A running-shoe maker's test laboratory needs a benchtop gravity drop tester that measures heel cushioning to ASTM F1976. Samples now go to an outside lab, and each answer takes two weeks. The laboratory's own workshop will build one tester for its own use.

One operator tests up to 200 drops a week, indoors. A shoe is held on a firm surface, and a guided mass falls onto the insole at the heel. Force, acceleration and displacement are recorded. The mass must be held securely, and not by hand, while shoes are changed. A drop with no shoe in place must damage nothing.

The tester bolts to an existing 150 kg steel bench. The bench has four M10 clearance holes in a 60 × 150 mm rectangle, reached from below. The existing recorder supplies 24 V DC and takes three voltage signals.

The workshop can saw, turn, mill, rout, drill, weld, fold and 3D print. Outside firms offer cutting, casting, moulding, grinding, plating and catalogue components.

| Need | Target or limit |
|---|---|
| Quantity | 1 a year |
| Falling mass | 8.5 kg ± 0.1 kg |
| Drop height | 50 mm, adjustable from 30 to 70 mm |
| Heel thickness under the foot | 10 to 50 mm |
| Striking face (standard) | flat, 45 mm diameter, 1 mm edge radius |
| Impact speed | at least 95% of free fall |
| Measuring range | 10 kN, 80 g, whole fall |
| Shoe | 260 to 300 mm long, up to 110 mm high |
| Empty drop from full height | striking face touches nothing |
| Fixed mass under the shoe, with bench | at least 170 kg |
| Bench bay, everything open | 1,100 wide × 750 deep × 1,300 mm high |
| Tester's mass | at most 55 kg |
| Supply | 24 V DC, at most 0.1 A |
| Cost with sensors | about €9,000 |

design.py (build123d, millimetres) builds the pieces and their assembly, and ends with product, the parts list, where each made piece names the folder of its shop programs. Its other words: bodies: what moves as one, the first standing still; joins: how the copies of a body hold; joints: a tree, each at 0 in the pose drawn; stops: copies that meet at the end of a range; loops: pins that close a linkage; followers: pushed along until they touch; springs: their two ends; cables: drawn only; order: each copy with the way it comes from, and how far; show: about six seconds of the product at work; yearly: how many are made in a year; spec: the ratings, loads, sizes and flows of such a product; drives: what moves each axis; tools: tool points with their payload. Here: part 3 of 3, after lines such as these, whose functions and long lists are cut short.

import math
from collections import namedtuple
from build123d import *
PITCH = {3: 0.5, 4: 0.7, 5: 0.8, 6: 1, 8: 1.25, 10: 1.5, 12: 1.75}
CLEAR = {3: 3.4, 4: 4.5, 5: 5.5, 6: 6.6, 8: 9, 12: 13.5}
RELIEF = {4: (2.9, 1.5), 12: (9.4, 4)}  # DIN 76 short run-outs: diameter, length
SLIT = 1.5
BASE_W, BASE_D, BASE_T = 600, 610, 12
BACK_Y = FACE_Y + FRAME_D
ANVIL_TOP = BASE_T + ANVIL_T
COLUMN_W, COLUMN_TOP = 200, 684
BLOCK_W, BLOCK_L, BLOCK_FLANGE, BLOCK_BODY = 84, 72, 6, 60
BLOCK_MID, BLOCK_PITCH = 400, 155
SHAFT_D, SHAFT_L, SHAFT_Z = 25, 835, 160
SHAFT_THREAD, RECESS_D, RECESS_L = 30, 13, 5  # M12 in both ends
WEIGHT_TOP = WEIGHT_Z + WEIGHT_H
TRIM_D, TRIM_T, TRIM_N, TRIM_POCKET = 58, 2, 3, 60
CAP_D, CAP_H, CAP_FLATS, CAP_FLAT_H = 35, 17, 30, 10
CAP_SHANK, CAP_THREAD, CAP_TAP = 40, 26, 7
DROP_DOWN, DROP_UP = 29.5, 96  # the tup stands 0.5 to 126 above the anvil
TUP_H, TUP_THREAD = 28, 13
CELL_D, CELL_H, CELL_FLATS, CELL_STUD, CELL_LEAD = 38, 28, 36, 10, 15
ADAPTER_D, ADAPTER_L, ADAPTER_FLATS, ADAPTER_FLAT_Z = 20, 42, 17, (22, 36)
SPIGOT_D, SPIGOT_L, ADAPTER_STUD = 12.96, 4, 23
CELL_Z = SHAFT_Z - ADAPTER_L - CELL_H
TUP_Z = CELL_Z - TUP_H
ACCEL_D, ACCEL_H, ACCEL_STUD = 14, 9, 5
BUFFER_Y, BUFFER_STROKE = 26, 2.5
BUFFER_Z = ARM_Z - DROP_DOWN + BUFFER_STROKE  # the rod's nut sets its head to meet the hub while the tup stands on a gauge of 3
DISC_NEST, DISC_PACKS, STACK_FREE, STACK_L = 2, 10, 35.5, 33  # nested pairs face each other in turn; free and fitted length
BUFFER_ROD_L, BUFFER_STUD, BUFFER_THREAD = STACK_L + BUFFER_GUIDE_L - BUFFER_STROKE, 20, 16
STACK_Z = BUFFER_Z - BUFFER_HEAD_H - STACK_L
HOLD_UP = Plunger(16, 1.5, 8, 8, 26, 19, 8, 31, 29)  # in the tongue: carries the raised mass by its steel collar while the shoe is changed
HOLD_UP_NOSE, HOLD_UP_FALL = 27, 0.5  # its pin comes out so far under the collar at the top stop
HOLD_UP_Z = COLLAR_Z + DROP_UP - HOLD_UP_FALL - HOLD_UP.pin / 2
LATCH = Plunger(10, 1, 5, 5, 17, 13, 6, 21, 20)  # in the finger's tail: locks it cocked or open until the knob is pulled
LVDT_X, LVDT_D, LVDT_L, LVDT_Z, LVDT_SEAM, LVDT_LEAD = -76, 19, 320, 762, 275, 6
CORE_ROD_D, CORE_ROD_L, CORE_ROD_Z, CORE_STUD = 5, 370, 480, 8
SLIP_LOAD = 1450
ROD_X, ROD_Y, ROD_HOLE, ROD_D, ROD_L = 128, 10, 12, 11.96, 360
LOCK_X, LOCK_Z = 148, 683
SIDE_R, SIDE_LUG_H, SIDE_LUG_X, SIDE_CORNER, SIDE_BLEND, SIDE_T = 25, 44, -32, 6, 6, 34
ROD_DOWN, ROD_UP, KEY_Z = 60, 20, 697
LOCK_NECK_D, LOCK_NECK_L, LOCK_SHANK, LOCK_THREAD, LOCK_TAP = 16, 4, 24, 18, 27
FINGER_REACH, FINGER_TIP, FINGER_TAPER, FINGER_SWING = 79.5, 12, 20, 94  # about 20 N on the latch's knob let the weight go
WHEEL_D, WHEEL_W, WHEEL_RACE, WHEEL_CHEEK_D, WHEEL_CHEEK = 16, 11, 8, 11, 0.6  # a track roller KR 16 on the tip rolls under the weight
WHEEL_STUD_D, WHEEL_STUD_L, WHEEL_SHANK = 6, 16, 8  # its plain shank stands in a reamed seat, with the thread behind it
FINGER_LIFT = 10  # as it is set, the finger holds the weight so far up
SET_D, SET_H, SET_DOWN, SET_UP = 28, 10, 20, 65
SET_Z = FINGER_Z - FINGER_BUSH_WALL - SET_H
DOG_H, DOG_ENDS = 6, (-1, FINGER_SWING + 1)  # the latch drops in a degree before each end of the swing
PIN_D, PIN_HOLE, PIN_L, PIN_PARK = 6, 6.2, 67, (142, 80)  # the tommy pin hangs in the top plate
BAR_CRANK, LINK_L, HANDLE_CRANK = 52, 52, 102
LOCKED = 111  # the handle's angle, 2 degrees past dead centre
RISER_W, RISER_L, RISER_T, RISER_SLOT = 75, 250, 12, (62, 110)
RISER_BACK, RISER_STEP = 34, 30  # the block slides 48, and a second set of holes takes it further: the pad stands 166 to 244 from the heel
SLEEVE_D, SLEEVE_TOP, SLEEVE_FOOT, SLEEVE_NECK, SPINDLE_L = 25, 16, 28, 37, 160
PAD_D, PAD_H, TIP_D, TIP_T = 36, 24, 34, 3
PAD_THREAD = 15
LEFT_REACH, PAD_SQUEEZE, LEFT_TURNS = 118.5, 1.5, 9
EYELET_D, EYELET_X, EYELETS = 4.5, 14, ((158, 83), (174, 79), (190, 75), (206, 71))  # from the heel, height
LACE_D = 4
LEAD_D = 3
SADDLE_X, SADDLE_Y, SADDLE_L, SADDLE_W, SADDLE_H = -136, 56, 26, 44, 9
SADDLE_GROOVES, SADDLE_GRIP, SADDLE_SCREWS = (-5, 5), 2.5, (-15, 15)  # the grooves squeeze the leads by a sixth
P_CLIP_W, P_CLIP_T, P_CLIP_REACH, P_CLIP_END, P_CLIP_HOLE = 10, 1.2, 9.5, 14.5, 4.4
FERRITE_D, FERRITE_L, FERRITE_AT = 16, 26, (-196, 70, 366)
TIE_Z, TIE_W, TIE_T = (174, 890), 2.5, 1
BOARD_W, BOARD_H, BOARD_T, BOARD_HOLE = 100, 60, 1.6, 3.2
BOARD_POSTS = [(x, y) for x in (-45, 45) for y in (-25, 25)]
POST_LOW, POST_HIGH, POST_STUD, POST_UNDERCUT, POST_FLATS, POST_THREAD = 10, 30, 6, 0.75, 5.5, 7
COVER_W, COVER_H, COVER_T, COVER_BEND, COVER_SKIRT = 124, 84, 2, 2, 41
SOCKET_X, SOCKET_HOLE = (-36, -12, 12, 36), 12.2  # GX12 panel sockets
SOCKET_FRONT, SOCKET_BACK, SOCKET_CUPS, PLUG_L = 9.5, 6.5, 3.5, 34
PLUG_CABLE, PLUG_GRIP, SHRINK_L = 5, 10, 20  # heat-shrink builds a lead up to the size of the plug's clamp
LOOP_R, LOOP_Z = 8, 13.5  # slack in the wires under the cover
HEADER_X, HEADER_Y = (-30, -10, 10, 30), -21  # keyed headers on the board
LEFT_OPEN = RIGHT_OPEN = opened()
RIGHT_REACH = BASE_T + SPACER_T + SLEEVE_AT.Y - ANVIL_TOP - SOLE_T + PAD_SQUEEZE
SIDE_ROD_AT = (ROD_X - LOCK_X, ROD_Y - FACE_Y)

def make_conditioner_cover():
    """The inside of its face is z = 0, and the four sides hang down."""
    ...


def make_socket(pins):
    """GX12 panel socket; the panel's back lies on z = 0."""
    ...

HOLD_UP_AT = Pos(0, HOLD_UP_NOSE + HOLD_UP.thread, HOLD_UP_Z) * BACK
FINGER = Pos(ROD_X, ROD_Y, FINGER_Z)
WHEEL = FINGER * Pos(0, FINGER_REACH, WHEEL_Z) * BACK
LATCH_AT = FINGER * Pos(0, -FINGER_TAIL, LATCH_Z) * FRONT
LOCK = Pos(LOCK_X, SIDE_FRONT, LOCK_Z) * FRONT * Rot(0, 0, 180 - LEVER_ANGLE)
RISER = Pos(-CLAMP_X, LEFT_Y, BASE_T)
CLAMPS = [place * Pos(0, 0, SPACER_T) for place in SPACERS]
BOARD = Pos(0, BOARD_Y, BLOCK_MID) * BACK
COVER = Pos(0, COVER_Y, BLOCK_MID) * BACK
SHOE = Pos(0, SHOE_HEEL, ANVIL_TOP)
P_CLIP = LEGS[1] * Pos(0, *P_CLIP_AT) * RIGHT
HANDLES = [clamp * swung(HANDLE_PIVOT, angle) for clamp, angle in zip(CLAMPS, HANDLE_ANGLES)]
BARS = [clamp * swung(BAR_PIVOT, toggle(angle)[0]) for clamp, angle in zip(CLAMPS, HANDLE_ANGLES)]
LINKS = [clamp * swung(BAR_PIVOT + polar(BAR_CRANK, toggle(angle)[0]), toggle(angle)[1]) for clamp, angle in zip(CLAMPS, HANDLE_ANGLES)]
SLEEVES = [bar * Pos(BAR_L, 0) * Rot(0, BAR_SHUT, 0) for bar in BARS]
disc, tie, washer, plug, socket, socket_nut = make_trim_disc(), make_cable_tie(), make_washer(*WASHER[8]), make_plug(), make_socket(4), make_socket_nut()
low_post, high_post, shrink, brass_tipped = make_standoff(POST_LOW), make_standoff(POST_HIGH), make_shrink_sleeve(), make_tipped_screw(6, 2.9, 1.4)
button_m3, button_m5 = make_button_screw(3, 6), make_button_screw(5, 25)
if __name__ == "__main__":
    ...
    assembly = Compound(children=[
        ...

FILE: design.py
        COVER * make_conditioner_cover(),  # Conditioner cover-1
        *[COVER * Pos(x, y, COVER_T) * button_m3 for x, y in BOARD_POSTS],  # Cover screw
        *[COVER * Pos(x, 0) * socket for x in SOCKET_X[:3]],  # Sensor socket
        COVER * Pos(SOCKET_X[3], 0) * make_socket(7),  # Output socket-1
        *[COVER * Pos(x, 0, COVER_T) * socket_nut for x in SOCKET_X],  # Socket nut
        *[COVER * Pos(x, 0, 1) * plug for x in SOCKET_X[:3]],  # Sensor plug
        *[COVER * Pos(x, 0, 1 + PLUG_L - PLUG_GRIP) * shrink for x in SOCKET_X[:3]],  # Shrink sleeve
    ])


# ---------------------------------------------------------------- product

ALU = "aluminium 6061-T6"
CLAMP_UNIT = "vertical hold-down toggle clamp with solid bar, 3.3 kN"
LVDT_UNIT = "DC LVDT displacement transducer, 150 mm stroke, 24 V 20 mA"
SHOE_UNIT = "running shoe"
WHEEL_UNIT = "stud track roller KR 16, crowned, with needles and hexagon socket, 3.2 kN static"
HOLD_UP_UNIT = "index plunger M16x1.5, pin 8, travel 8, with rest position"
LATCH_UNIT = "all-stainless index plunger M10x1, pin 5, travel 5, no rest position"


def made(name, material, finish, *threads):
    return {name: {"folder": name.lower().replace(" ", "_").replace("-", "_"), "material": material, "finish": finish, **({"threads": list(threads)} if threads else {})}}


def bought(name, what, finish, **more):
    return {name: {"bought": what, "finish": finish, **more}}


def thread(male, d, start, end, pitch=None):
    """A thread along z, or between two points."""
    start, end = [(0, 0, z) if isinstance(z, (int, float)) else z for z in (start, end)]
    return {"male": male, "d": d, "pitch": pitch or PITCH[d], "from": list(start), "to": list(end)}


def copies(name, *numbers):
    return [f"{name}-{n}" for n in numbers]


def run(name, first, last):
    return copies(name, *range(first, last + 1))


def put(what, way=None, travel=40, **more):
    return {"put": [what] if isinstance(what, str) else what, **({"from": list(way), "travel": travel} if way else {}), **more}


def group(name, *steps):
    return {"group": name, "steps": list(steps)}


def at(place, *point):
    return list((place * Pos(*point)).position) if point else list(place.position)


def way(place, *direction):
    return list((place * Pos(*direction)).position - place.position)


UP, UNDER, AHEAD, BEHIND, PORT, STARBOARD = [0, 0, 1], [0, 0, -1], [0, -1, 0], [0, 1, 0], [-1, 0, 0], [1, 0, 0]
SOCKET_THREAD = [thread(True, 12, 0, SOCKET_FRONT, 1)]
CLAMP_PARTS = {"material": "steel, zinc plated"}

pieces = {
    **made("Base plate", ALU, "aluminium"),
    **made("Anvil", "mild steel S235", "blackened steel"),
    **made("Bridge beam", ALU, "aluminium"),
    **made("Bridge leg", ALU, "aluminium"),
    **made("Nut strip", ALU, "aluminium"),
    **made("Angle", ALU, "aluminium"),
    **made("Upright", ALU, "aluminium"),
    **made("Left gusset", ALU, "aluminium"),
    **made("Right gusset", ALU, "aluminium"),
    **made("Top plate", ALU, "aluminium"),
    **made("Stop block", "steel C45", "blackened steel"),
    **made("Buffer rod", "alloy steel 42CrMo4", "steel", thread(True, 8, BUFFER_THREAD - BUFFER_STUD - BUFFER_ROD_L, -BUFFER_STUD - BUFFER_ROD_L)),
    **made("Tommy pin", "stainless steel 303", "stainless steel"),
    **made("Pin knob", "stainless steel 303", "stainless steel"),
    **made("Bearing housing", ALU, "black anodised"),
    **made("Drop shaft", "hardened shaft steel", "ground steel", thread(False, 12, RECESS_L, SHAFT_THREAD), thread(False, 12, SHAFT_L - RECESS_L, SHAFT_L - SHAFT_THREAD)),
    **made("Weight", "stainless steel 303", "stainless steel"),
    **made("Trim disc", "stainless steel 304", "stainless steel"),
    **made("Weight screw", "stainless steel 303", "stainless steel", thread(True, 12, CAP_THREAD - CAP_SHANK, -CAP_SHANK), thread(False, 5, CAP_H, CAP_H - CAP_TAP)),
    **made("Shaft collar", "stainless steel 303", "stainless steel"),
    **made("Arm hub", ALU, "aluminium"),
    **made("Cross arm", ALU, "aluminium"),
    **made("Guide roller", "acetal (POM)", "white plastic"),
    **made("Core rod", "stainless steel 316", "stainless steel", thread(True, 4, CORE_ROD_L + RELIEF[4][1], CORE_ROD_L + CORE_STUD)),
    **made("Adapter", "stainless steel 303", "stainless steel", thread(True, 12, ADAPTER_L + SPIGOT_L + RELIEF[12][1], ADAPTER_L + ADAPTER_STUD), thread(False, 10, 0, TUP_THREAD)),
    **made("Tup", ALU, "aluminium"),
    **made("Transducer holder", ALU, "aluminium"),
    **made("Transducer clamp", ALU, "aluminium"),
    **made("Side clamp", "aluminium 7075-T6", "aluminium", thread(False, 8, (0, SIDE_ROD_AT[1] + SLIT / 2, 0), (0, LOCK_TAP - SIDE_T, 0))),
    **made("Lock screw", "alloy steel 42CrMo4", "steel", thread(True, 8, LOCK_THREAD - LOCK_SHANK, -LOCK_SHANK)),
    **made("Lock lever", "free-cutting steel 11SMnPb30", "blackened steel"),
    **made("Side rod", "alloy steel 42CrMo4", "ground steel"),
    **made("Finger collar", "stainless steel 303", "stainless steel"),
    **made("Release finger", "alloy steel 42CrMo4", "steel"),
    **made("Clamp block", ALU, "aluminium"),
    **made("Clamp spacer", ALU, "aluminium"),
    **made("Spindle sleeve", "mild steel S235", "blackened steel"),
    **made("Clamp pad", ALU, "aluminium"),
    **made("Pad tip", "rubber NBR", "grey rubber"),
    **made("Cable saddle", "acetal (POM)", "black plastic"),
    **made("Conditioner board", "FR4", "green"),
    **made("Conditioner cover", "aluminium 5052-H32", "aluminium"),

    **bought("Ball bush", "self-aligning linear ball bush 25 x 40 x 58, 0.5 degrees, 3800 N", "ground steel", material="bearing steel", grams=100),
    **bought("Buffer spring", f"stack of {DISC_NEST * DISC_PACKS} disc springs DIN 2093 A, 25 x 12.2 x 1.5, 2930 N, nested in pairs, free length {STACK_FREE}", "phosphated, dark grey",
             material="spring steel 51CrV4", grams=88),
    **bought("Hold-up plunger", HOLD_UP_UNIT, "zinc steel", material="zinc steel", grams=35, threads=[thread(True, HOLD_UP.d, -1, -HOLD_UP.thread, HOLD_UP.pitch)]),
    **bought("Hold-up pin", HOLD_UP_UNIT, "black", material="steel pin, blackened, with a pa6 knob", grams=35),
    **bought("Latch body", LATCH_UNIT, "stainless steel", material="stainless steel", grams=13, threads=[thread(True, LATCH.d, -1, -LATCH.thread, LATCH.pitch)]),
    **bought("Latch pin", LATCH_UNIT, "stainless steel", material="stainless steel", grams=36),
    **bought("Finger bush", "flanged composite bush 12 x 14 x 9, flange 20", "tin-plated steel", material="mild steel strip with sintered bronze and PTFE lining", grams=3.96),
    **bought("Wheel stud", WHEEL_UNIT, "ground steel", material="hardened bearing steel", grams=8, threads=[thread(True, WHEEL_STUD_D, -WHEEL_SHANK, -WHEEL_STUD_L)]),
    **bought("Wheel outer ring", WHEEL_UNIT, "ground steel", material="hardened bearing steel", grams=11),
    **bought("Circlip", "bore circlip DIN 472 40 x 1.75, groove 42.5 x 1.85", "blackened spring steel", material="spring steel", grams=5, flexible=True),
    **bought("Shaft circlip", "shaft circlip DIN 471 25 x 1.2, groove 23.9 x 1.3", "blackened spring steel", material="spring steel", grams=1.8, flexible=True),
    **bought("Wiper seal", "low-drag wiper seal for linear bearings 25 x 40 x 4", "black rubber", material="rubber NBR", grams=4),
    **bought("Force sensor", "piezoelectric force sensor 10 kN, IEPE 24 V 4 mA, case isolated, two M10 studs", "stainless steel", material="stainless steel", grams=200,
             threads=[thread(True, 10, 0, -CELL_STUD), thread(True, 10, CELL_H, CELL_H + CELL_STUD)]),
    **bought("Accelerometer", "piezoelectric accelerometer 100 g, IEPE 24 V 4 mA, case isolated, M5 stud", "stainless steel", material="stainless steel", grams=8,
             threads=[thread(True, 5, 0, -ACCEL_STUD)]),
    **bought("Transducer body", LVDT_UNIT, "blackened steel", material="stainless steel", grams=290),
    **bought("Transducer core", LVDT_UNIT, "steel", material="nickel iron", grams=17, threads=[thread(False, 4, 0, CORE_STUD + 3)]),
    **bought("Clamp bracket", CLAMP_UNIT, "zinc steel", **CLAMP_PARTS, grams=235),
    **bought("Clamp counter bracket", CLAMP_UNIT, "zinc steel", **CLAMP_PARTS, grams=235),
    **bought("Clamp handle", CLAMP_UNIT, "zinc steel", **CLAMP_PARTS, grams=395),
    **bought("Clamp grip", CLAMP_UNIT, "#b5121f plastic", material="PVC", grams=38),
    **bought("Clamp bar", CLAMP_UNIT, "zinc steel", **CLAMP_PARTS, grams=500),
    **bought("Clamp link", CLAMP_UNIT, "zinc steel", **CLAMP_PARTS, grams=54),
    **bought("Flush rivet", CLAMP_UNIT, "stainless steel", material="stainless steel", grams=10),
    **bought("Headed rivet", CLAMP_UNIT, "stainless steel", material="stainless steel", grams=19),
    **bought("Spindle", "ROD M12x160", "zinc steel"),
    **bought("Shoe sole", SHOE_UNIT, "#1c1d20 rubber", material="foam", grams=200, prop=True),
    **bought("Shoe upper", SHOE_UNIT, "#2a3556 fabric", material="fabric", grams=100, prop=True),
    **bought("Ferrite", "clip-on ferrite sleeve for 3 mm cable", "black plastic", material="ferrite", grams=16),
    **bought("Cable tie", "cable tie 2.5 x 160, nylon, 80 N", "natural white nylon", material="pa66", grams=0.45, flexible=True),
    **bought("P-clip", "nylon P-clip 3 mm, 10 wide, M4, black", "black plastic", material="pa6", grams=0.5, flexible=True),
    **bought("Shrink sleeve", "adhesive-lined heat-shrink sleeve 6/2, 20 long", "black plastic", material="polyolefin", grams=0.25, flexible=True),

    **bought("Sensor socket", "GX aviation connector, 12 mm panel socket, 4 pins, 125 V, 5 A", "nickel", material="zinc alloy", grams=6.2, threads=SOCKET_THREAD),
    **bought("Output socket", "GX aviation connector, 12 mm panel socket, 7 pins, 125 V, 3 A", "nickel", material="zinc alloy", grams=6.5, threads=SOCKET_THREAD),
    **bought("Socket nut", "panel nut M12 x 1", "nickel", material="brass", grams=1, threads=[thread(False, 12, 0, 2, 1)]),
    **bought("Sensor plug", "GX aviation plug GX12-4, 4 contacts, 5 mm cable, 125 V, 5 A", "nickel", material="zinc alloy", grams=12.6, threads=[thread(False, 12, 3.5, SOCKET_FRONT - 1, 1)]),
    **bought("Board standoff", "male-female hexagon standoff M3 x 10 + 6, 5.5 across flats, brass", "brass", material="brass", grams=2.23,
             threads=[thread(True, 3, -POST_UNDERCUT, -POST_STUD), thread(False, 3, POST_LOW, POST_LOW - POST_STUD)]),
    **bought("Cover standoff", "male-female hexagon standoff M3 x 30 + 6, 5.5 across flats, brass", "brass", material="brass", grams=6.68,
             threads=[thread(True, 3, -POST_UNDERCUT, -POST_STUD), thread(False, 3, POST_HIGH, POST_HIGH - POST_STUD)]),
    **bought("Roller screw", "shoulder screw 10 x 16, M8, ISO 7379, 12.9", "blackened steel", material="alloy steel 12.9", grams=24, threads=[thread(True, 8, -2.8, -13)]),
    **bought("Transducer set screw", "set screw with nylon tip M6 x 8, socket 3", "blackened steel", material="steel, 45H", grams=0.86, threads=[thread(True, 6, 1.6, 8)]),
    **bought("Spindle lock screw", "set screw with brass tip M6 x 6, socket 3", "blackened steel", material="steel, 45H", grams=0.78, threads=[thread(True, 6, 1.4, 6)]),
    **bought("Block washer", "large or penny washer ISO7093 M8, 24 x 2, zinc steel", "zinc steel", material="mild steel", grams=6.23),
    **bought("Hold-up nut", "ISO4035 M16x1.5", "zinc steel"),
    **bought("Buffer washer", "ISO7089 M8", "zinc steel"),
    **bought("Buffer nut", "ISO7040 M8", "zinc steel"),
    **bought("Sleeve screw", "ISO4026 M6x8", "blackened steel"),
    **bought("Key screw", "ISO7380 M5x10", "stainless steel"),
    **bought("Finger screw", "ISO4762 M5x12", "stainless steel"),
    **bought("Anvil screw", "ISO10642 M8x30", "blackened steel"),
    **bought("Strip screw", "ISO10642 M4x12", "stainless steel"),
    **bought("Frame dowel", "ISO2338 6x16", "ground steel"),
    **bought("Upright dowel", "ISO2338 4x16", "ground steel"),
    **bought("Holder dowel", "ISO2338 4x16", "ground steel"),
    **bought("Lap dowel", "ISO2338 4x16", "ground steel"),
    **bought("Slot washer", "ISO7089 M6", "stainless steel"),
    **bought("Foot screw", "ISO4762 M6x18", "stainless steel"),
    **bought("Leg screw", "ISO4762 M6x20", "blackened steel"),
    **bought("Seat screw", "ISO4762 M6x25", "blackened steel"),
    **bought("Gusset screw", "ISO4762 M6x16", "blackened steel"),
    **bought("Rebate screw", "ISO10642 M5x20", "stainless steel"),
    **bought("Top screw", "ISO4762 M5x16", "stainless steel"),
    **bought("Stop screw", "ISO4762 M5x16", "stainless steel"),
    **bought("Housing screw", "ISO4762 M5x20", "stainless steel"),
    **bought("Oil plug", "ISO7380 M3x4", "blackened steel"),
    **bought("Collar screw", "ISO4026 M8x16", "blackened steel"),
    **bought("Hub screw", "ISO4762 M4x20", "stainless steel"),
    **bought("Lap screw", "ISO4762 M5x20", "blackened steel"),
    **bought("Core rod screw", "ISO4026 M4x8", "stainless steel"),
    **bought("Holder screw", "ISO7380 M5x25", "stainless steel"),
    **bought("Transducer clamp screw", "ISO4762 M5x16", "stainless steel"),
    **bought("Side clamp screw", "ISO4762 M5x20", "stainless steel"),
    **bought("Saddle screw", "ISO4762 M4x12", "blackened steel"),
    **bought("Clip screw", "ISO7380 M4x8", "stainless steel"),
    **bought("Clip washer", "ISO7089 M4", "stainless steel"),
    **bought("Cover screw", "ISO7380 M3x6", "stainless steel"),
    **bought("Washer", "ISO7089 M8", "zinc steel"),
    **bought("Clamp bolt", "ISO4017 M8x60", "zinc steel"),
    **bought("Block bolt", "ISO4017 M8x25", "zinc steel"),
}

bodies = {
    "frame": ["Base plate-1"],
    "falling mass": [*copies("Trim disc", 1, 2, 3), *[f"{name}-{n}" for name in ("Collar screw", "Hub screw", "Shaft circlip", "Lap dowel", "Cable tie") for n in (1, 2)], *[name + "-1" for name in (
        "Drop shaft", "Weight", "Weight screw", "Accelerometer", "Shaft collar", "Arm hub", "Guide roller", "Roller screw", "Cross arm", "Lap screw",
        "Core rod", "Core rod screw", "Transducer core", "Adapter", "Force sensor", "Tup")]],
    "buffer rod": ["Buffer rod-1", "Buffer washer-1", "Buffer nut-1"],
    "hold-up pin": ["Hold-up pin-1"],
    "lock lever": ["Lock screw-1", "Lock lever-1"],
    "side rod": ["Side rod-1"],
    "finger collar": ["Finger collar-1", "Finger screw-1"],
    "finger": ["Release finger-1", *copies("Finger bush", 1, 2), "Wheel stud-1", "Latch body-1"],
    "wheel": ["Wheel outer ring-1"],
    "latch": ["Latch pin-1"],
    "tommy pin": ["Tommy pin-1", "Pin knob-1"],
    "clamp block": ["Clamp block-1", *run("Washer", 1, 4), *run("Clamp bolt", 1, 4)],
}

BOLT_PLAY = (CLEAR[8] - 8) / 2
BLOCK_RANGE = [RISER_BACK + RISER_SLOT[0] - RISER_SLOT[1] - BOLT_PLAY, RISER_BACK + BOLT_PLAY]

joints = [
    {"name": "drop", "type": "slide", "on": "frame", "moves": "falling mass", "at": [0, 0, BLOCK_MID], "axis": UP, "range": [-DROP_DOWN, DROP_UP],
     "holds_by": "hand"},  # it falls onto the finger, the hold-up pin, the shoe or the buffer
    {"name": "buffer", "type": "slide", "on": "frame", "moves": "buffer rod", "at": [0, BUFFER_Y, BUFFER_Z], "axis": UP, "range": [-BUFFER_STROKE, 0]},
    {"name": "hold-up", "type": "slide", "on": "frame", "moves": "hold-up pin", "at": at(HOLD_UP_AT), "axis": AHEAD, "range": [0, HOLD_UP.travel],
     "after": {"drop": DROP_UP}},  # drawn back, in its rest position
    {"name": "rod lock", "type": "screw", "on": "frame", "moves": "lock lever", "at": at(LOCK), "axis": AHEAD, "pitch": PITCH[8], "range": [0, 360 * 8], "comes_out": True},
    {"name": "rod height", "type": "slide", "on": "frame", "moves": "side rod", "at": [ROD_X, ROD_Y, LOCK_Z], "axis": UP, "range": [-ROD_DOWN, ROD_UP],
     "after": {"rod lock": 90}, "holds_by": ["Side clamp-1", "Side rod-1"]},
    {"name": "finger height", "type": "slide", "on": "side rod", "moves": "finger collar", "at": [ROD_X, ROD_Y, SET_Z], "axis": UP, "range": [-SET_DOWN, SET_UP],
     "holds_by": ["Finger screw-1", "Side rod-1"]},  # a key slackens the screw first, which is no joint here
    {"name": "release", "type": "hinge", "on": "finger collar", "moves": "finger", "at": at(FINGER), "axis": UP, "range": list(DOG_ENDS),
     "after": {"latch": LATCH.travel, "drop": 2 * FINGER_LIFT}, "holds_by": ["Latch pin-1", "Finger collar-1"]},
    {"name": "latch", "type": "slide", "on": "finger", "moves": "latch", "at": at(LATCH_AT), "axis": AHEAD, "range": [0, LATCH.travel]},
    {"name": "wheel", "type": "hinge", "on": "finger", "moves": "wheel", "at": at(WHEEL), "axis": BEHIND},
    {"name": "tommy pin", "type": "slide", "on": "frame", "moves": "tommy pin", "at": [*PIN_PARK, COLUMN_TOP], "axis": UP, "range": [0, PIN_L + 5], "loose": True},
    {"name": "shoe size", "type": "slide", "on": "frame", "moves": "clamp block", "at": at(RISER), "axis": BEHIND, "range": BLOCK_RANGE,
     "holds_by": ["Block washer-1", "Clamp block-1"]},  # a spanner slackens the four bolts first, which are no joints here
]

stops = [
    {"joint": "drop", "at": -DROP_DOWN, "between": ["Arm hub-1", "Buffer rod-1"]},  # with the rod on its own stop
    {"joint": "drop", "at": DROP_UP, "between": ["Guide roller-1", "Upright-1"]},
    {"joint": "buffer", "at": -BUFFER_STROKE, "between": ["Buffer rod-1", "Stop block-1"]},
    {"joint": "buffer", "at": 0, "between": ["Buffer washer-1", "Stop block-1"]},
    *[{"joint": "rod height", "at": end, "between": ["Side rod-1", "Key screw-1"]} for end in (-ROD_DOWN, ROD_UP)],
    *[{"joint": "finger height", "at": end, "between": ["Finger screw-1", "Side rod-1"]} for end in (-SET_DOWN, SET_UP)],
    *[{"joint": "release", "at": end, "between": ["Release finger-1", "Finger collar-1"]} for end in DOG_ENDS],
    *[{"joint": "shoe size", "at": end, "between": ["Clamp block-1", "Block bolt-1"]} for end in BLOCK_RANGE],
]

joins = [
    *[["Bridge beam-1", leg, "weld"] for leg in copies("Bridge leg", 1, 2)],  # TIG, dressed flush
    *[[f"Frame dowel-{n}", "Base plate-1" if n < 3 else "Bridge beam-1", "press"] for n in (1, 2, 3, 4)],
    *[[dowel, seat, "press"] for name, count, seat in (("Upright dowel", 6, "Upright-1"), ("Holder dowel", 2, "Transducer holder-1"), ("Lap dowel", 2, "Arm hub-1"))
      for dowel in run(name, 1, count)],
    *[[bush, "Release finger-1", "press"] for bush in copies("Finger bush", 1, 2)],  # sold oversize for an H7 bore
    *[[f"Wiper seal-{n}", f"Bearing housing-{(n + 1) // 2}", "press"] for n in (1, 2, 3, 4)],
    *[[tie, "Drop shaft-1", "tie"] for tie in copies("Cable tie", 1, 2)],  # a ratchet strap
    *[[f"Shrink sleeve-{n}", f"Sensor plug-{n}", "crimp"] for n in (1, 2, 3)],  # squeezed by the plug's screwed cable clamp
    ["Tommy pin-1", "Pin knob-1", "glue"],  # retaining compound
    ["Lock lever-1", "Lock screw-1", "glue"],  # retaining compound
    *[[f"{screw}-1", f"{nut}-1", "glue"] for screw, nut in (  # medium thread locker against the blows, which a tool undoes
        ("Weight screw", "Drop shaft"), ("Adapter", "Drop shaft"), ("Force sensor", "Adapter"), ("Force sensor", "Tup"), ("Accelerometer", "Weight screw"),
        ("Roller screw", "Arm hub"), ("Wheel stud", "Release finger"), ("Lap screw", "Arm hub"), ("Core rod screw", "Cross arm"), ("Core rod", "Transducer core"))],
    *[[screw, nut, "glue"] for name, nut in (("Collar screw", "Shaft collar-1"), ("Hub screw", "Arm hub-1")) for screw in copies(name, 1, 2)],  # the same thread locker
    ["Arm hub-1", "Drop shaft-1", "clamp"],
    ["Shoe sole-1", "Anvil-1", "rests"],  # and the shut clamps press it down
]

loops, clamp_steps = [], []
for n, (side, stand, handle_at, fully_open, reach) in enumerate((("left", "clamp block", LEFT_OPEN, LEFT_OPEN, LEFT_REACH), ("right", "frame", LOCKED, RIGHT_OPEN, RIGHT_REACH))):
    one, first, second = n + 1, 2 * n + 1, 2 * n + 2
    run_up = 360 * (reach - TIP_T - PAD_H - SLEEVE_FOOT) / PITCH[12]
    run_out = 360 * (SPINDLE_L + TIP_T + PAD_H - PAD_THREAD + SLEEVE_FOOT - reach) / PITCH[12] + 360
    opening, spindle_axis = way(CLAMPS[n], 0, -1, 0), way(SLEEVES[n], 0, 0, -1)
    handle_parts = [f"Clamp handle-{one}", f"Clamp grip-{one}"]
    link_parts = [*copies("Clamp link", first, second), f"Flush rivet-{second}", f"Headed rivet-{second}"]
    base_parts = [f"Clamp bracket-{one}", f"Clamp counter bracket-{one}", f"Flush rivet-{first}", f"Headed rivet-{first}"]
    sleeve_screws = copies("Sleeve screw", first, second)
    bodies[stand] += [f"Clamp spacer-{one}", *base_parts]
    bodies |= {f"{side} handle": handle_parts, f"{side} link": link_parts, f"{side} bar": [f"Clamp bar-{one}", f"Spindle sleeve-{one}", f"Spindle lock screw-{one}", *sleeve_screws],
               f"{side} spindle": [f"Spindle-{one}", f"Clamp pad-{one}", f"Pad tip-{one}"]}
    joints += [
        {"name": f"{side} clamp", "type": "hinge", "on": stand, "moves": f"{side} handle", "at": at(HANDLES[n]), "axis": opening,
         "range": [LOCKED - handle_at, fully_open - handle_at], **({"after": {"left spindle": -360 * LEFT_TURNS}} if side == "left" else {}),
         "holds_by": "hand"},  # shut, it stays past dead centre on its stop pin; open, it lies on the spacer
        {"name": f"{side} link", "type": "hinge", "on": f"{side} handle", "moves": f"{side} link", "at": at(HANDLES[n], HANDLE_CRANK, 0), "axis": opening},
        {"name": f"{side} bar", "type": "hinge", "on": stand, "moves": f"{side} bar", "at": at(BARS[n]), "axis": opening},
        {"name": f"{side} spindle", "type": "screw", "on": f"{side} bar", "moves": f"{side} spindle", "at": at(SLEEVES[n]), "axis": spindle_axis,
         "pitch": PITCH[12], "range": [-run_up, run_out], "comes_out": True, "after": {f"{side} clamp": fully_open - handle_at - 10},
         "holds_by": [f"Spindle lock screw-{one}", f"Spindle-{one}"]},  # a key slackens the screw first, which is no joint here
    ]
    loops.append({"between": [f"{side} link", f"{side} bar"], "at": at(LINKS[n]), "axis": opening})
    stops += [{"joint": f"{side} clamp", "at": LOCKED - handle_at, "between": [f"Clamp handle-{one}", f"Clamp bar-{one}"]},
              {"joint": f"{side} clamp", "at": fully_open - handle_at, "between": [f"Clamp handle-{one}", f"Clamp spacer-{one}"]},
              {"joint": f"{side} spindle", "at": -run_up, "between": [f"Clamp pad-{one}", f"Spindle sleeve-{one}"]}]
    joins += [*[[f"Flush rivet-{first}", cheek, "press"] for cheek in base_parts[:2]],  # riveted as sold
              *[[f"Flush rivet-{second}", plate, "press"] for plate in link_parts[:2]],  # riveted as sold
              [f"Clamp grip-{one}", f"Clamp handle-{one}", "press"],  # dip-moulded as sold
              [f"Pad tip-{one}", f"Clamp pad-{one}", "glue"],  # contact adhesive
              [f"Spindle-{one}", f"Clamp pad-{one}", "glue"]]  # permanent thread locker
    clamp_steps += [
        group(f"{side} pad", put(f"Clamp pad-{one}"), put(f"Pad tip-{one}", spindle_axis, 10)),
        group(f"{side} toggle clamp", put(base_parts + handle_parts + link_parts + [f"Clamp bar-{one}"]), put(f"Spindle sleeve-{one}", way(BARS[n], 1, 0, 0), 20),
              put(sleeve_screws, way(SLEEVES[n], 0, 1, 0), 10), put(f"Spindle-{one}", way(SLEEVES[n], 0, 0, 1), SPINDLE_L), put(f"@{side} pad", spindle_axis, 20),
              put(f"Spindle lock screw-{one}", way(SLEEVES[n], 1, 0, 0), 10)),
        put(f"Clamp spacer-{one}", UP, 60),
        put(f"@{side} toggle clamp", UP, 150),
        put(run("Washer", 4 * n + 1, 4 * n + 4), UP, 10),
        put(run("Clamp bolt", 4 * n + 1, 4 * n + 4), UP, 70),
    ]


def bearing_steps(n):
    low, high, z = 2 * n - 1, 2 * n, BLOCK_L
    return [group(f"bearing block {n}", put(f"Bearing housing-{n}"), put(f"Circlip-{low}", UNDER, 10), put(f"Ball bush-{n}", UP, z), put(f"Circlip-{high}", UP, 10),
                  put(f"Wiper seal-{low}", UNDER, 10), put(f"Wiper seal-{high}", UP, 10), put(f"Oil plug-{n}", STARBOARD, 10)),
            put(f"@bearing block {n}", AHEAD, 60), put(run("Housing screw", 4 * n - 3, 4 * n), AHEAD, 70)]


order = [
    put("Base plate-1"),
    put(copies("Frame dowel", 1, 2), UP, 20),
    put("Anvil-1", UP), put(run("Anvil screw", 1, 4), UP),
    group("bridge", put("Bridge beam-1"), put("Nut strip-3", PORT, 100), put("Nut strip-4", STARBOARD, 100), put(run("Strip screw", 5, 8), UP, 15),
          put("Bridge leg-1", PORT, 80), put("Bridge leg-2", STARBOARD, 80),  # welded here; then feet and seat are milled
          put("Nut strip-1", UNDER, 45), put(copies("Strip screw", 1, 2), PORT, 15), put("Nut strip-2", UNDER, 45), put(copies("Strip screw", 3, 4), STARBOARD, 15),
          put(copies("Frame dowel", 3, 4), UP, 20),
          put("Angle-1", PORT), put(run("Leg screw", 1, 4), PORT), put("Angle-2", STARBOARD), put(run("Leg screw", 5, 8), STARBOARD)),
    put("@bridge", UP, 60), put(run("Slot washer", 1, 8), UP, 10), put(run("Foot screw", 1, 8), UP),
    group("hold-up", put(["Hold-up plunger-1", "Hold-up pin-1"]), put("Hold-up nut-1", AHEAD, 30)),
    group("buffer", put("Stop block-1"), put("Buffer spring-1", UP, 10), put("Buffer rod-1", UP, 75), put("Buffer washer-1", UNDER, 20), put("Buffer nut-1", UNDER, 20)),
    group("column", put("Upright-1"), put(run("Upright dowel", 1, 6), AHEAD, 25), put("@buffer", BEHIND), put(copies("Stop screw", 1, 2), BEHIND),
          put("Left gusset-1", PORT, 20), put(run("Rebate screw", 1, 4), PORT), put("Right gusset-1", STARBOARD, 20), put(run("Rebate screw", 5, 8), STARBOARD),
          put("Top plate-1", UP, 110), put(run("Top screw", 1, 6), UP), put("@hold-up", BEHIND, 30),
          put("Angle-3", PORT), put(run("Gusset screw", 1, 4), PORT), put("Angle-4", STARBOARD), put(run("Gusset screw", 5, 8), STARBOARD)),
    put("@column", UP), put(run("Slot washer", 9, 16), UP, 10), put(run("Seat screw", 1, 8), UP),
    *bearing_steps(1), *bearing_steps(2),
    group("holder", put("Transducer holder-1"), put(copies("Holder dowel", 1, 2), AHEAD, 20)), put("@holder", AHEAD), put(run("Holder screw", 1, 4), AHEAD),
    group("hub", put("Arm hub-1"), put(copies("Lap dowel", 1, 2), UP, 20), put("Cross arm-1", UP, 20), put("Lap screw-1", UP, 30)),
    group("shaft", put("Drop shaft-1"), put("Shaft circlip-1", UP, 360), put("@hub", UNDER, 490), put(copies("Hub screw", 1, 2), AHEAD),
          put("Shaft collar-1", UP, 340), put("Shaft circlip-2", UP, 305), put("Collar screw-1", PORT, 20), put("Collar screw-2", STARBOARD, 20)),
    put("@shaft", UP, 730),  # through both bushes, until the hub stands on the buffer
    put("Guide roller-1", BEHIND, 20), put("Roller screw-1", BEHIND, 40),
    group("striker", put("Adapter-1"), put("Force sensor-1", UNDER, 20), put("Tup-1", UNDER, 20)),
    put("@striker", path=[[0, 0, -25], [0, -160, 0]]),  # screwed in from below, while the hold-up pin carries the shaft and a spanner holds its flats
    put("Weight-1", UP, 60), *[put(disc, UP, 10) for disc in run("Trim disc", 1, TRIM_N)], put("Weight screw-1", UP, 50), put("Accelerometer-1", UP, 10),
    put("Transducer clamp-1", AHEAD), put(copies("Transducer clamp screw", 1, 2), BEHIND),
    put("Core rod-1", UP, 400), put("Core rod screw-1", AHEAD, 15),
    put(["Transducer body-1", "Transducer core-1"], UP, 200), put("Transducer set screw-1", AHEAD, 15),
    put("Side clamp-1", AHEAD), put(copies("Side clamp screw", 1, 2), UP),
    put("Side rod-1", UP, 60), put("Key screw-1", AHEAD, 15),
    group("lock", put("Lock screw-1"), put("Lock lever-1", way(LOCK, 1, 0, 0), 15)), put("@lock", AHEAD),
    put("Finger collar-1", UP, 110), put("Finger screw-1", BEHIND, 20),
    group("finger", put("Release finger-1"), put("Finger bush-1", UNDER, 20), put("Finger bush-2", UP, 10),
          put(["Wheel stud-1", "Wheel outer ring-1"], BEHIND, 20)),
    put("@finger", UP, 110), put(["Latch body-1", "Latch pin-1"], AHEAD, 30),
    group("pin", put("Pin knob-1"), put("Tommy pin-1", UNDER, 15)), put("@pin", UP, 75),
    put(run("Board standoff", 1, 4), BEHIND, 15), put("Conditioner board-1", BEHIND, 20), put(run("Cover standoff", 1, 4), BEHIND, 15),
    group("cover", put("Conditioner cover-1"), put([*run("Sensor socket", 1, 3), "Output socket-1"], AHEAD, 15), put(run("Socket nut", 1, 4), BEHIND, 15)),
    put("@cover", BEHIND, 60), put(run("Cover screw", 1, 4), BEHIND, 15),
    *[step for n in (1, 2, 3) for step in (group(f"plug {n}", put(f"Sensor plug-{n}"), put(f"Shrink sleeve-{n}", BEHIND, 15)), put(f"@plug {n}", BEHIND, 20))],
    put("P-clip-1", STARBOARD, 10), put("Clip washer-1", STARBOARD, 10), put("Clip screw-1", STARBOARD, 15),
    put("Cable saddle-1", UP, 20), put(copies("Saddle screw", 1, 2), UP, 20), put("Ferrite-1", PORT, 20),
    put(copies("Cable tie", 1, 2), in_place="tied"),
    put("Clamp block-1", UP), put(run("Block washer", 1, 4), UP, 10), put(run("Block bolt", 1, 4), UP, 35),
    group("shoe", put(["Shoe sole-1", "Shoe upper-1"])), put("@shoe", AHEAD, 320, aside={copy: [0, 0, DROP_UP] for copy in bodies["falling mass"]}),
    *clamp_steps,
]


def lead(finish, *points, d=LEAD_D):
    """A cable through (body, point, direction); a point without a body is on the frame."""
    return {"d": d, "finish": finish, "through": [[p[0], list(p[1]), list(p[2])] if len(p) == 3 else ["frame", list(p[0]), list(p[1])] for p in points]}


def saddle_run(y):
    return [((SADDLE_X + side * SADDLE_L / 2, SADDLE_Y + y, COLUMN_TOP + SADDLE_GRIP / 2), PORT) for side in (1, -1)]


def plugged(n):
    return [((SOCKET_X[n], BACK_Y - 50, BLOCK_MID), AHEAD), (at(COVER, SOCKET_X[n], 0, 1 + PLUG_L), AHEAD)]


def slack_loop(x, header):
    """From a socket's cups to its header, long enough to lift the cover and unplug."""
    onward, back = way(BOARD, 0, 1, 0), way(BOARD, 0, -1, 0)
    return [(at(COVER, x, 0, -SOCKET_BACK - SOCKET_CUPS), AHEAD), (at(BOARD, x, LOOP_R, LOOP_Z), onward), (at(BOARD, x + LOOP_R, 2 * LOOP_R, LOOP_Z), STARBOARD),
            (at(BOARD, x + 2 * LOOP_R, LOOP_R, LOOP_Z), back), (at(BOARD, header, HEADER_Y + LOOP_R, LOOP_Z), back),
            *[(at(BOARD, header, HEADER_Y, z), AHEAD) for z in (LOOP_Z - LOOP_R, BOARD_T)]]


def coil(centre, radius, turns, rise):
    """Spare lead, wound in loose level rings."""
    return [((centre[0] + radius * math.cos(a), centre[1] + radius * math.sin(a), centre[2] + rise * a / math.tau + 4 * math.sin(1.5 * a)), (-math.sin(a), math.cos(a), 0))
            for a in (k * math.pi / 2 for k in range(4 * turns + 1))]


def eyelet(side, n):
    return at(SHOE, side * EYELET_X, -EYELETS[n][0], EYELETS[n][1] + LACE_D / 2)


def lacing(side, n, m):
    """From one eyelet across the tongue to another."""
    start, end = eyelet(side, n), eyelet(-side, m)
    return [(point, Vector(end) - Vector(start) + Vector(0, 0, rise * (2 + side) * LACE_D)) for point, rise in ((start, 1), (end, -1))]


MASS = "falling mass"
LEAD_Y = -(SHAFT_D + LEAD_D) / 2

# Supply: one rail, 24 V DC 30 mA, from the recorder's mains adapter through the output socket.
# Inlet on the board: a resettable 0.1 A fuse, a reverse diode and, ahead of all capacitors, a transistor limiter (0.65 V across 10 ohm: 65 mA).
# Displacement transducer: 24 V 20 mA from the board, signal back to its filter; black lead, sensor socket 1 (pins 2: 0 V, 3: 24 V, 4: signal).
# Accelerometer: 4 mA source and filter on the board; cream lead, sensor socket 2 (pins 1: signal, 2: 0 V).
# Force sensor: 4 mA source and filter on the board; white lead, sensor socket 3 (the same pins, so that no swapped plug does harm).
# The three signals leave by the output socket. Shields and frame meet at one standoff. There is no motor, brake, fan or stop button.
cables = [
    lead("black rubber", ((LVDT_X + LVDT_LEAD, 0, LVDT_Z + LVDT_L + 6), UP), ((-73, 18, 1125), BEHIND), ((-76, 36, 1085), UNDER), ((-80, 38, 925), (-0.2, 0, -1)),
         ((-118, 42, 830), (-0.2, 0, -1)), ((-116, 48, 740), (0.2, 0, -1)), ((-108, 51, 702), UNDER), *saddle_run(SADDLE_GROOVES[0]), ((-176, 55, 645), (-0.3, 0, -1)),
         ((-188, 64, 520), (-0.1, 0, -1)), ((*FERRITE_AT[:2], FERRITE_AT[2] + FERRITE_L), UNDER), ((*FERRITE_AT[:2], FERRITE_AT[2] - FERRITE_L), UNDER),
         ((-196, 125, 243), BEHIND), ((-194, 220, 243), BEHIND), ((-182, 246, 215), (0.5, 0, -1)), ((-130, 246, 180), STARBOARD), ((-66, 246, 235), (0.3, 0, 1)),
         ((-46, 240, 365), (0.1, -0.5, 1)), *plugged(0)),
    lead("cream plastic", (MASS, (ACCEL_D, 0, WEIGHT_TOP + CAP_H + ACCEL_H / 2 - 0.5), STARBOARD), (MASS, (30, -22, 1032), (0, -1, -0.4)), (MASS, (24, -49, 1005), (-0.2, -0.1, -1)),
         (MASS, (9, -52, 942), (-0.2, 0.2, -1)), (MASS, (0, LEAD_Y, TIE_Z[1] + 6), UNDER), (MASS, (0, LEAD_Y, TIE_Z[1] - 6), UNDER),
         (MASS, (-16, -14, 846), (-0.5, 0.3, -1)), ((-36, 30, 790), (-0.2, 0.6, -1)), ((-48, 120, 700), (-0.1, 1, -0.2)), ((-75, 150, 690), PORT), ((-98, 90, 688), AHEAD), *saddle_run(SADDLE_GROOVES[1]),
         ((-168, 68, 640), (-0.1, 0, -1)), ((-180, 100, 480), UNDER), ((-182, 120, 310), (0, 0.2, -1)), ((-180, 180, 243), BEHIND), ((-180, 222, 243), BEHIND),
         ((-168, 254, 215), (0.5, 0, -1)), ((-115, 254, 170), STARBOARD), ((-42, 254, 235), (0.3, 0, 1)), ((-22, 245, 365), (0.1, -0.5, 1)), *plugged(1)),
    lead("white plastic", (MASS, (0, -CELL_LEAD, CELL_Z + CELL_H + 10), UP), (MASS, (0, LEAD_Y, TIE_Z[0] - 6), UP), (MASS, (0, LEAD_Y, TIE_Z[0] + 6), UP),
         (MASS, (10, -42, 232), STARBOARD), ((73, -10, 190), (1, 0.3, -0.7)), ((122, 5, 158), STARBOARD), ((184, 9, 179), (1, 0.1, 0.2)),
         *[(at(P_CLIP, -P_CLIP_REACH, y, P_CLIP_T + LEAD_D / 2), BEHIND) for y in (-2 * P_CLIP_W, P_CLIP_W / 2)], ((255, 95, 130), (0.7, 0.8, -1)),
         *coil((256, 165, 84), 34, 4, -13), ((268, 218, 56), (-0.6, 0.2, 1)), ((228, 200, 205), (-0.3, 0, 1)), ((188, 206, 252), (-1, 0.3, 0.2)),
         ((132, 240, 260), (-1, 0.4, 0.2)), ((26, 245, 365), (-0.3, -0.5, 1)), *plugged(2)),
    *[lead("grey plastic", *slack_loop(x, header), d=2.5) for x, header in zip(SOCKET_X, HEADER_X)],  # each a bundle of single wires
    *[lead("white fabric", *lacing(*rows), d=LACE_D) for rows in [(-1, 3, 3), *((side, n, n + 1) for n in range(3) for side in (-1, 1))]],
    lead("white fabric", (eyelet(-1, 0), (-1, 0, 0.5)), ((-45, -112, 122), (-1, -0.2, -0.4)), ((-96, -110, 40), (-0.1, -1, -0.6)), ((-70, -200, 15), (0.2, -1, 0)),
         ((-56, -296, 15), AHEAD), d=LACE_D),
    lead("white fabric", (eyelet(1, 0), (1, 0, 0.3)), ((62, -120, 104), (1, -0.2, -0.9)), ((90, -132, 28), (0.5, -1, -0.6)), ((158, -205, 15), AHEAD), ((72, -246, 15), PORT), d=LACE_D),
]

product = {
    "name": "Footwear impact tester",
    "yearly": 1,
    "pieces": pieces,
    "bodies": bodies,
    "joins": joins,
    "joints": joints,
    "stops": stops,
    "followers": [{"joint": "buffer", "between": ["Buffer rod-1", "Arm hub-1"], "toward": 1}],
    "springs": [{"copy": "Buffer spring-1", "from": ["frame", [0, BUFFER_Y, STACK_Z]], "to": ["buffer rod", [0, BUFFER_Y, STACK_Z + STACK_L]]}],
    "loops": loops,
    "cables": cables,
    "order": order,
    "drives": [],  # the hand lifts and gravity drops
    "tools": [{"on": "Tup-1", "at": [0, 0, TUP_Z], "payload_kg": 0}],
    "show": [
        {"move": {"left spindle": -360 * LEFT_TURNS, "shoe size": -12}, "seconds": 0.6},
        {"move": {"shoe size": 0}, "seconds": 0.3},
        {"move": {"left clamp": LOCKED - LEFT_OPEN, "rod lock": 90}, "seconds": 0.8},
        {"move": {"drop": 58, "rod height": 10, "finger height": 40 - FINGER_LIFT, "latch": LATCH.travel}, "seconds": 0.8},
        {"move": {"rod lock": 0, "release": FINGER_SWING}, "seconds": 0.5},
        {"move": {"drop": 50, "latch": 0}, "seconds": 0.4},
        {"move": {"latch": LATCH.travel}, "seconds": 0.3},
        {"move": {"release": 0, "wheel": 200}, "seconds": 0.3},
        {"move": {"drop": -10, "latch": 0}, "seconds": 0.15},
        {"move": {"drop": 20}, "seconds": 0.15},
        {"move": {"drop": 0}, "seconds": 0.15},
        {"move": {"drop": DROP_UP}, "seconds": 0.6},
        {"move": {"hold-up": HOLD_UP.travel}, "seconds": 0.3},
        {"move": {"drop": DROP_UP - HOLD_UP_FALL, "left clamp": 0, "right clamp": 60}, "seconds": 0.8},
    ],
    "spec": {
        "grams": 44000,
        "size": [None, BASE_D, None],
        "volts": 24,
        "watts": 0.72,
        "mates": [["Base plate-1", "M10"]],
        "loads": [
            {"on": "Anvil-1", "newtons": 10000, "way": UNDER, "at": [0, 0, ANVIL_TOP]},  # the force sensor's range
            {"on": "Stop block-1", "newtons": 8000, "way": UNDER, "at": [0, BUFFER_Y, STACK_Z]},  # more than the springs give at the dead stop, 7 kN
            {"on": "Hold-up pin-1", "newtons": 800, "way": UNDER, "at": [0, HOLD_UP_NOSE, HOLD_UP_Z]},  # its rating; the mass weighs 84
            {"on": "Release finger-1", "newtons": SLIP_LOAD, "way": UNDER, "at": at(WHEEL, 0, 0, WHEEL_CHEEK + WHEEL_W / 2)},  # a slip from the top; the mass weighs 84
            {"joint": "release", "newtons": 100},
            {"joint": "rod lock", "newtons": 150},
        ],
    },
}
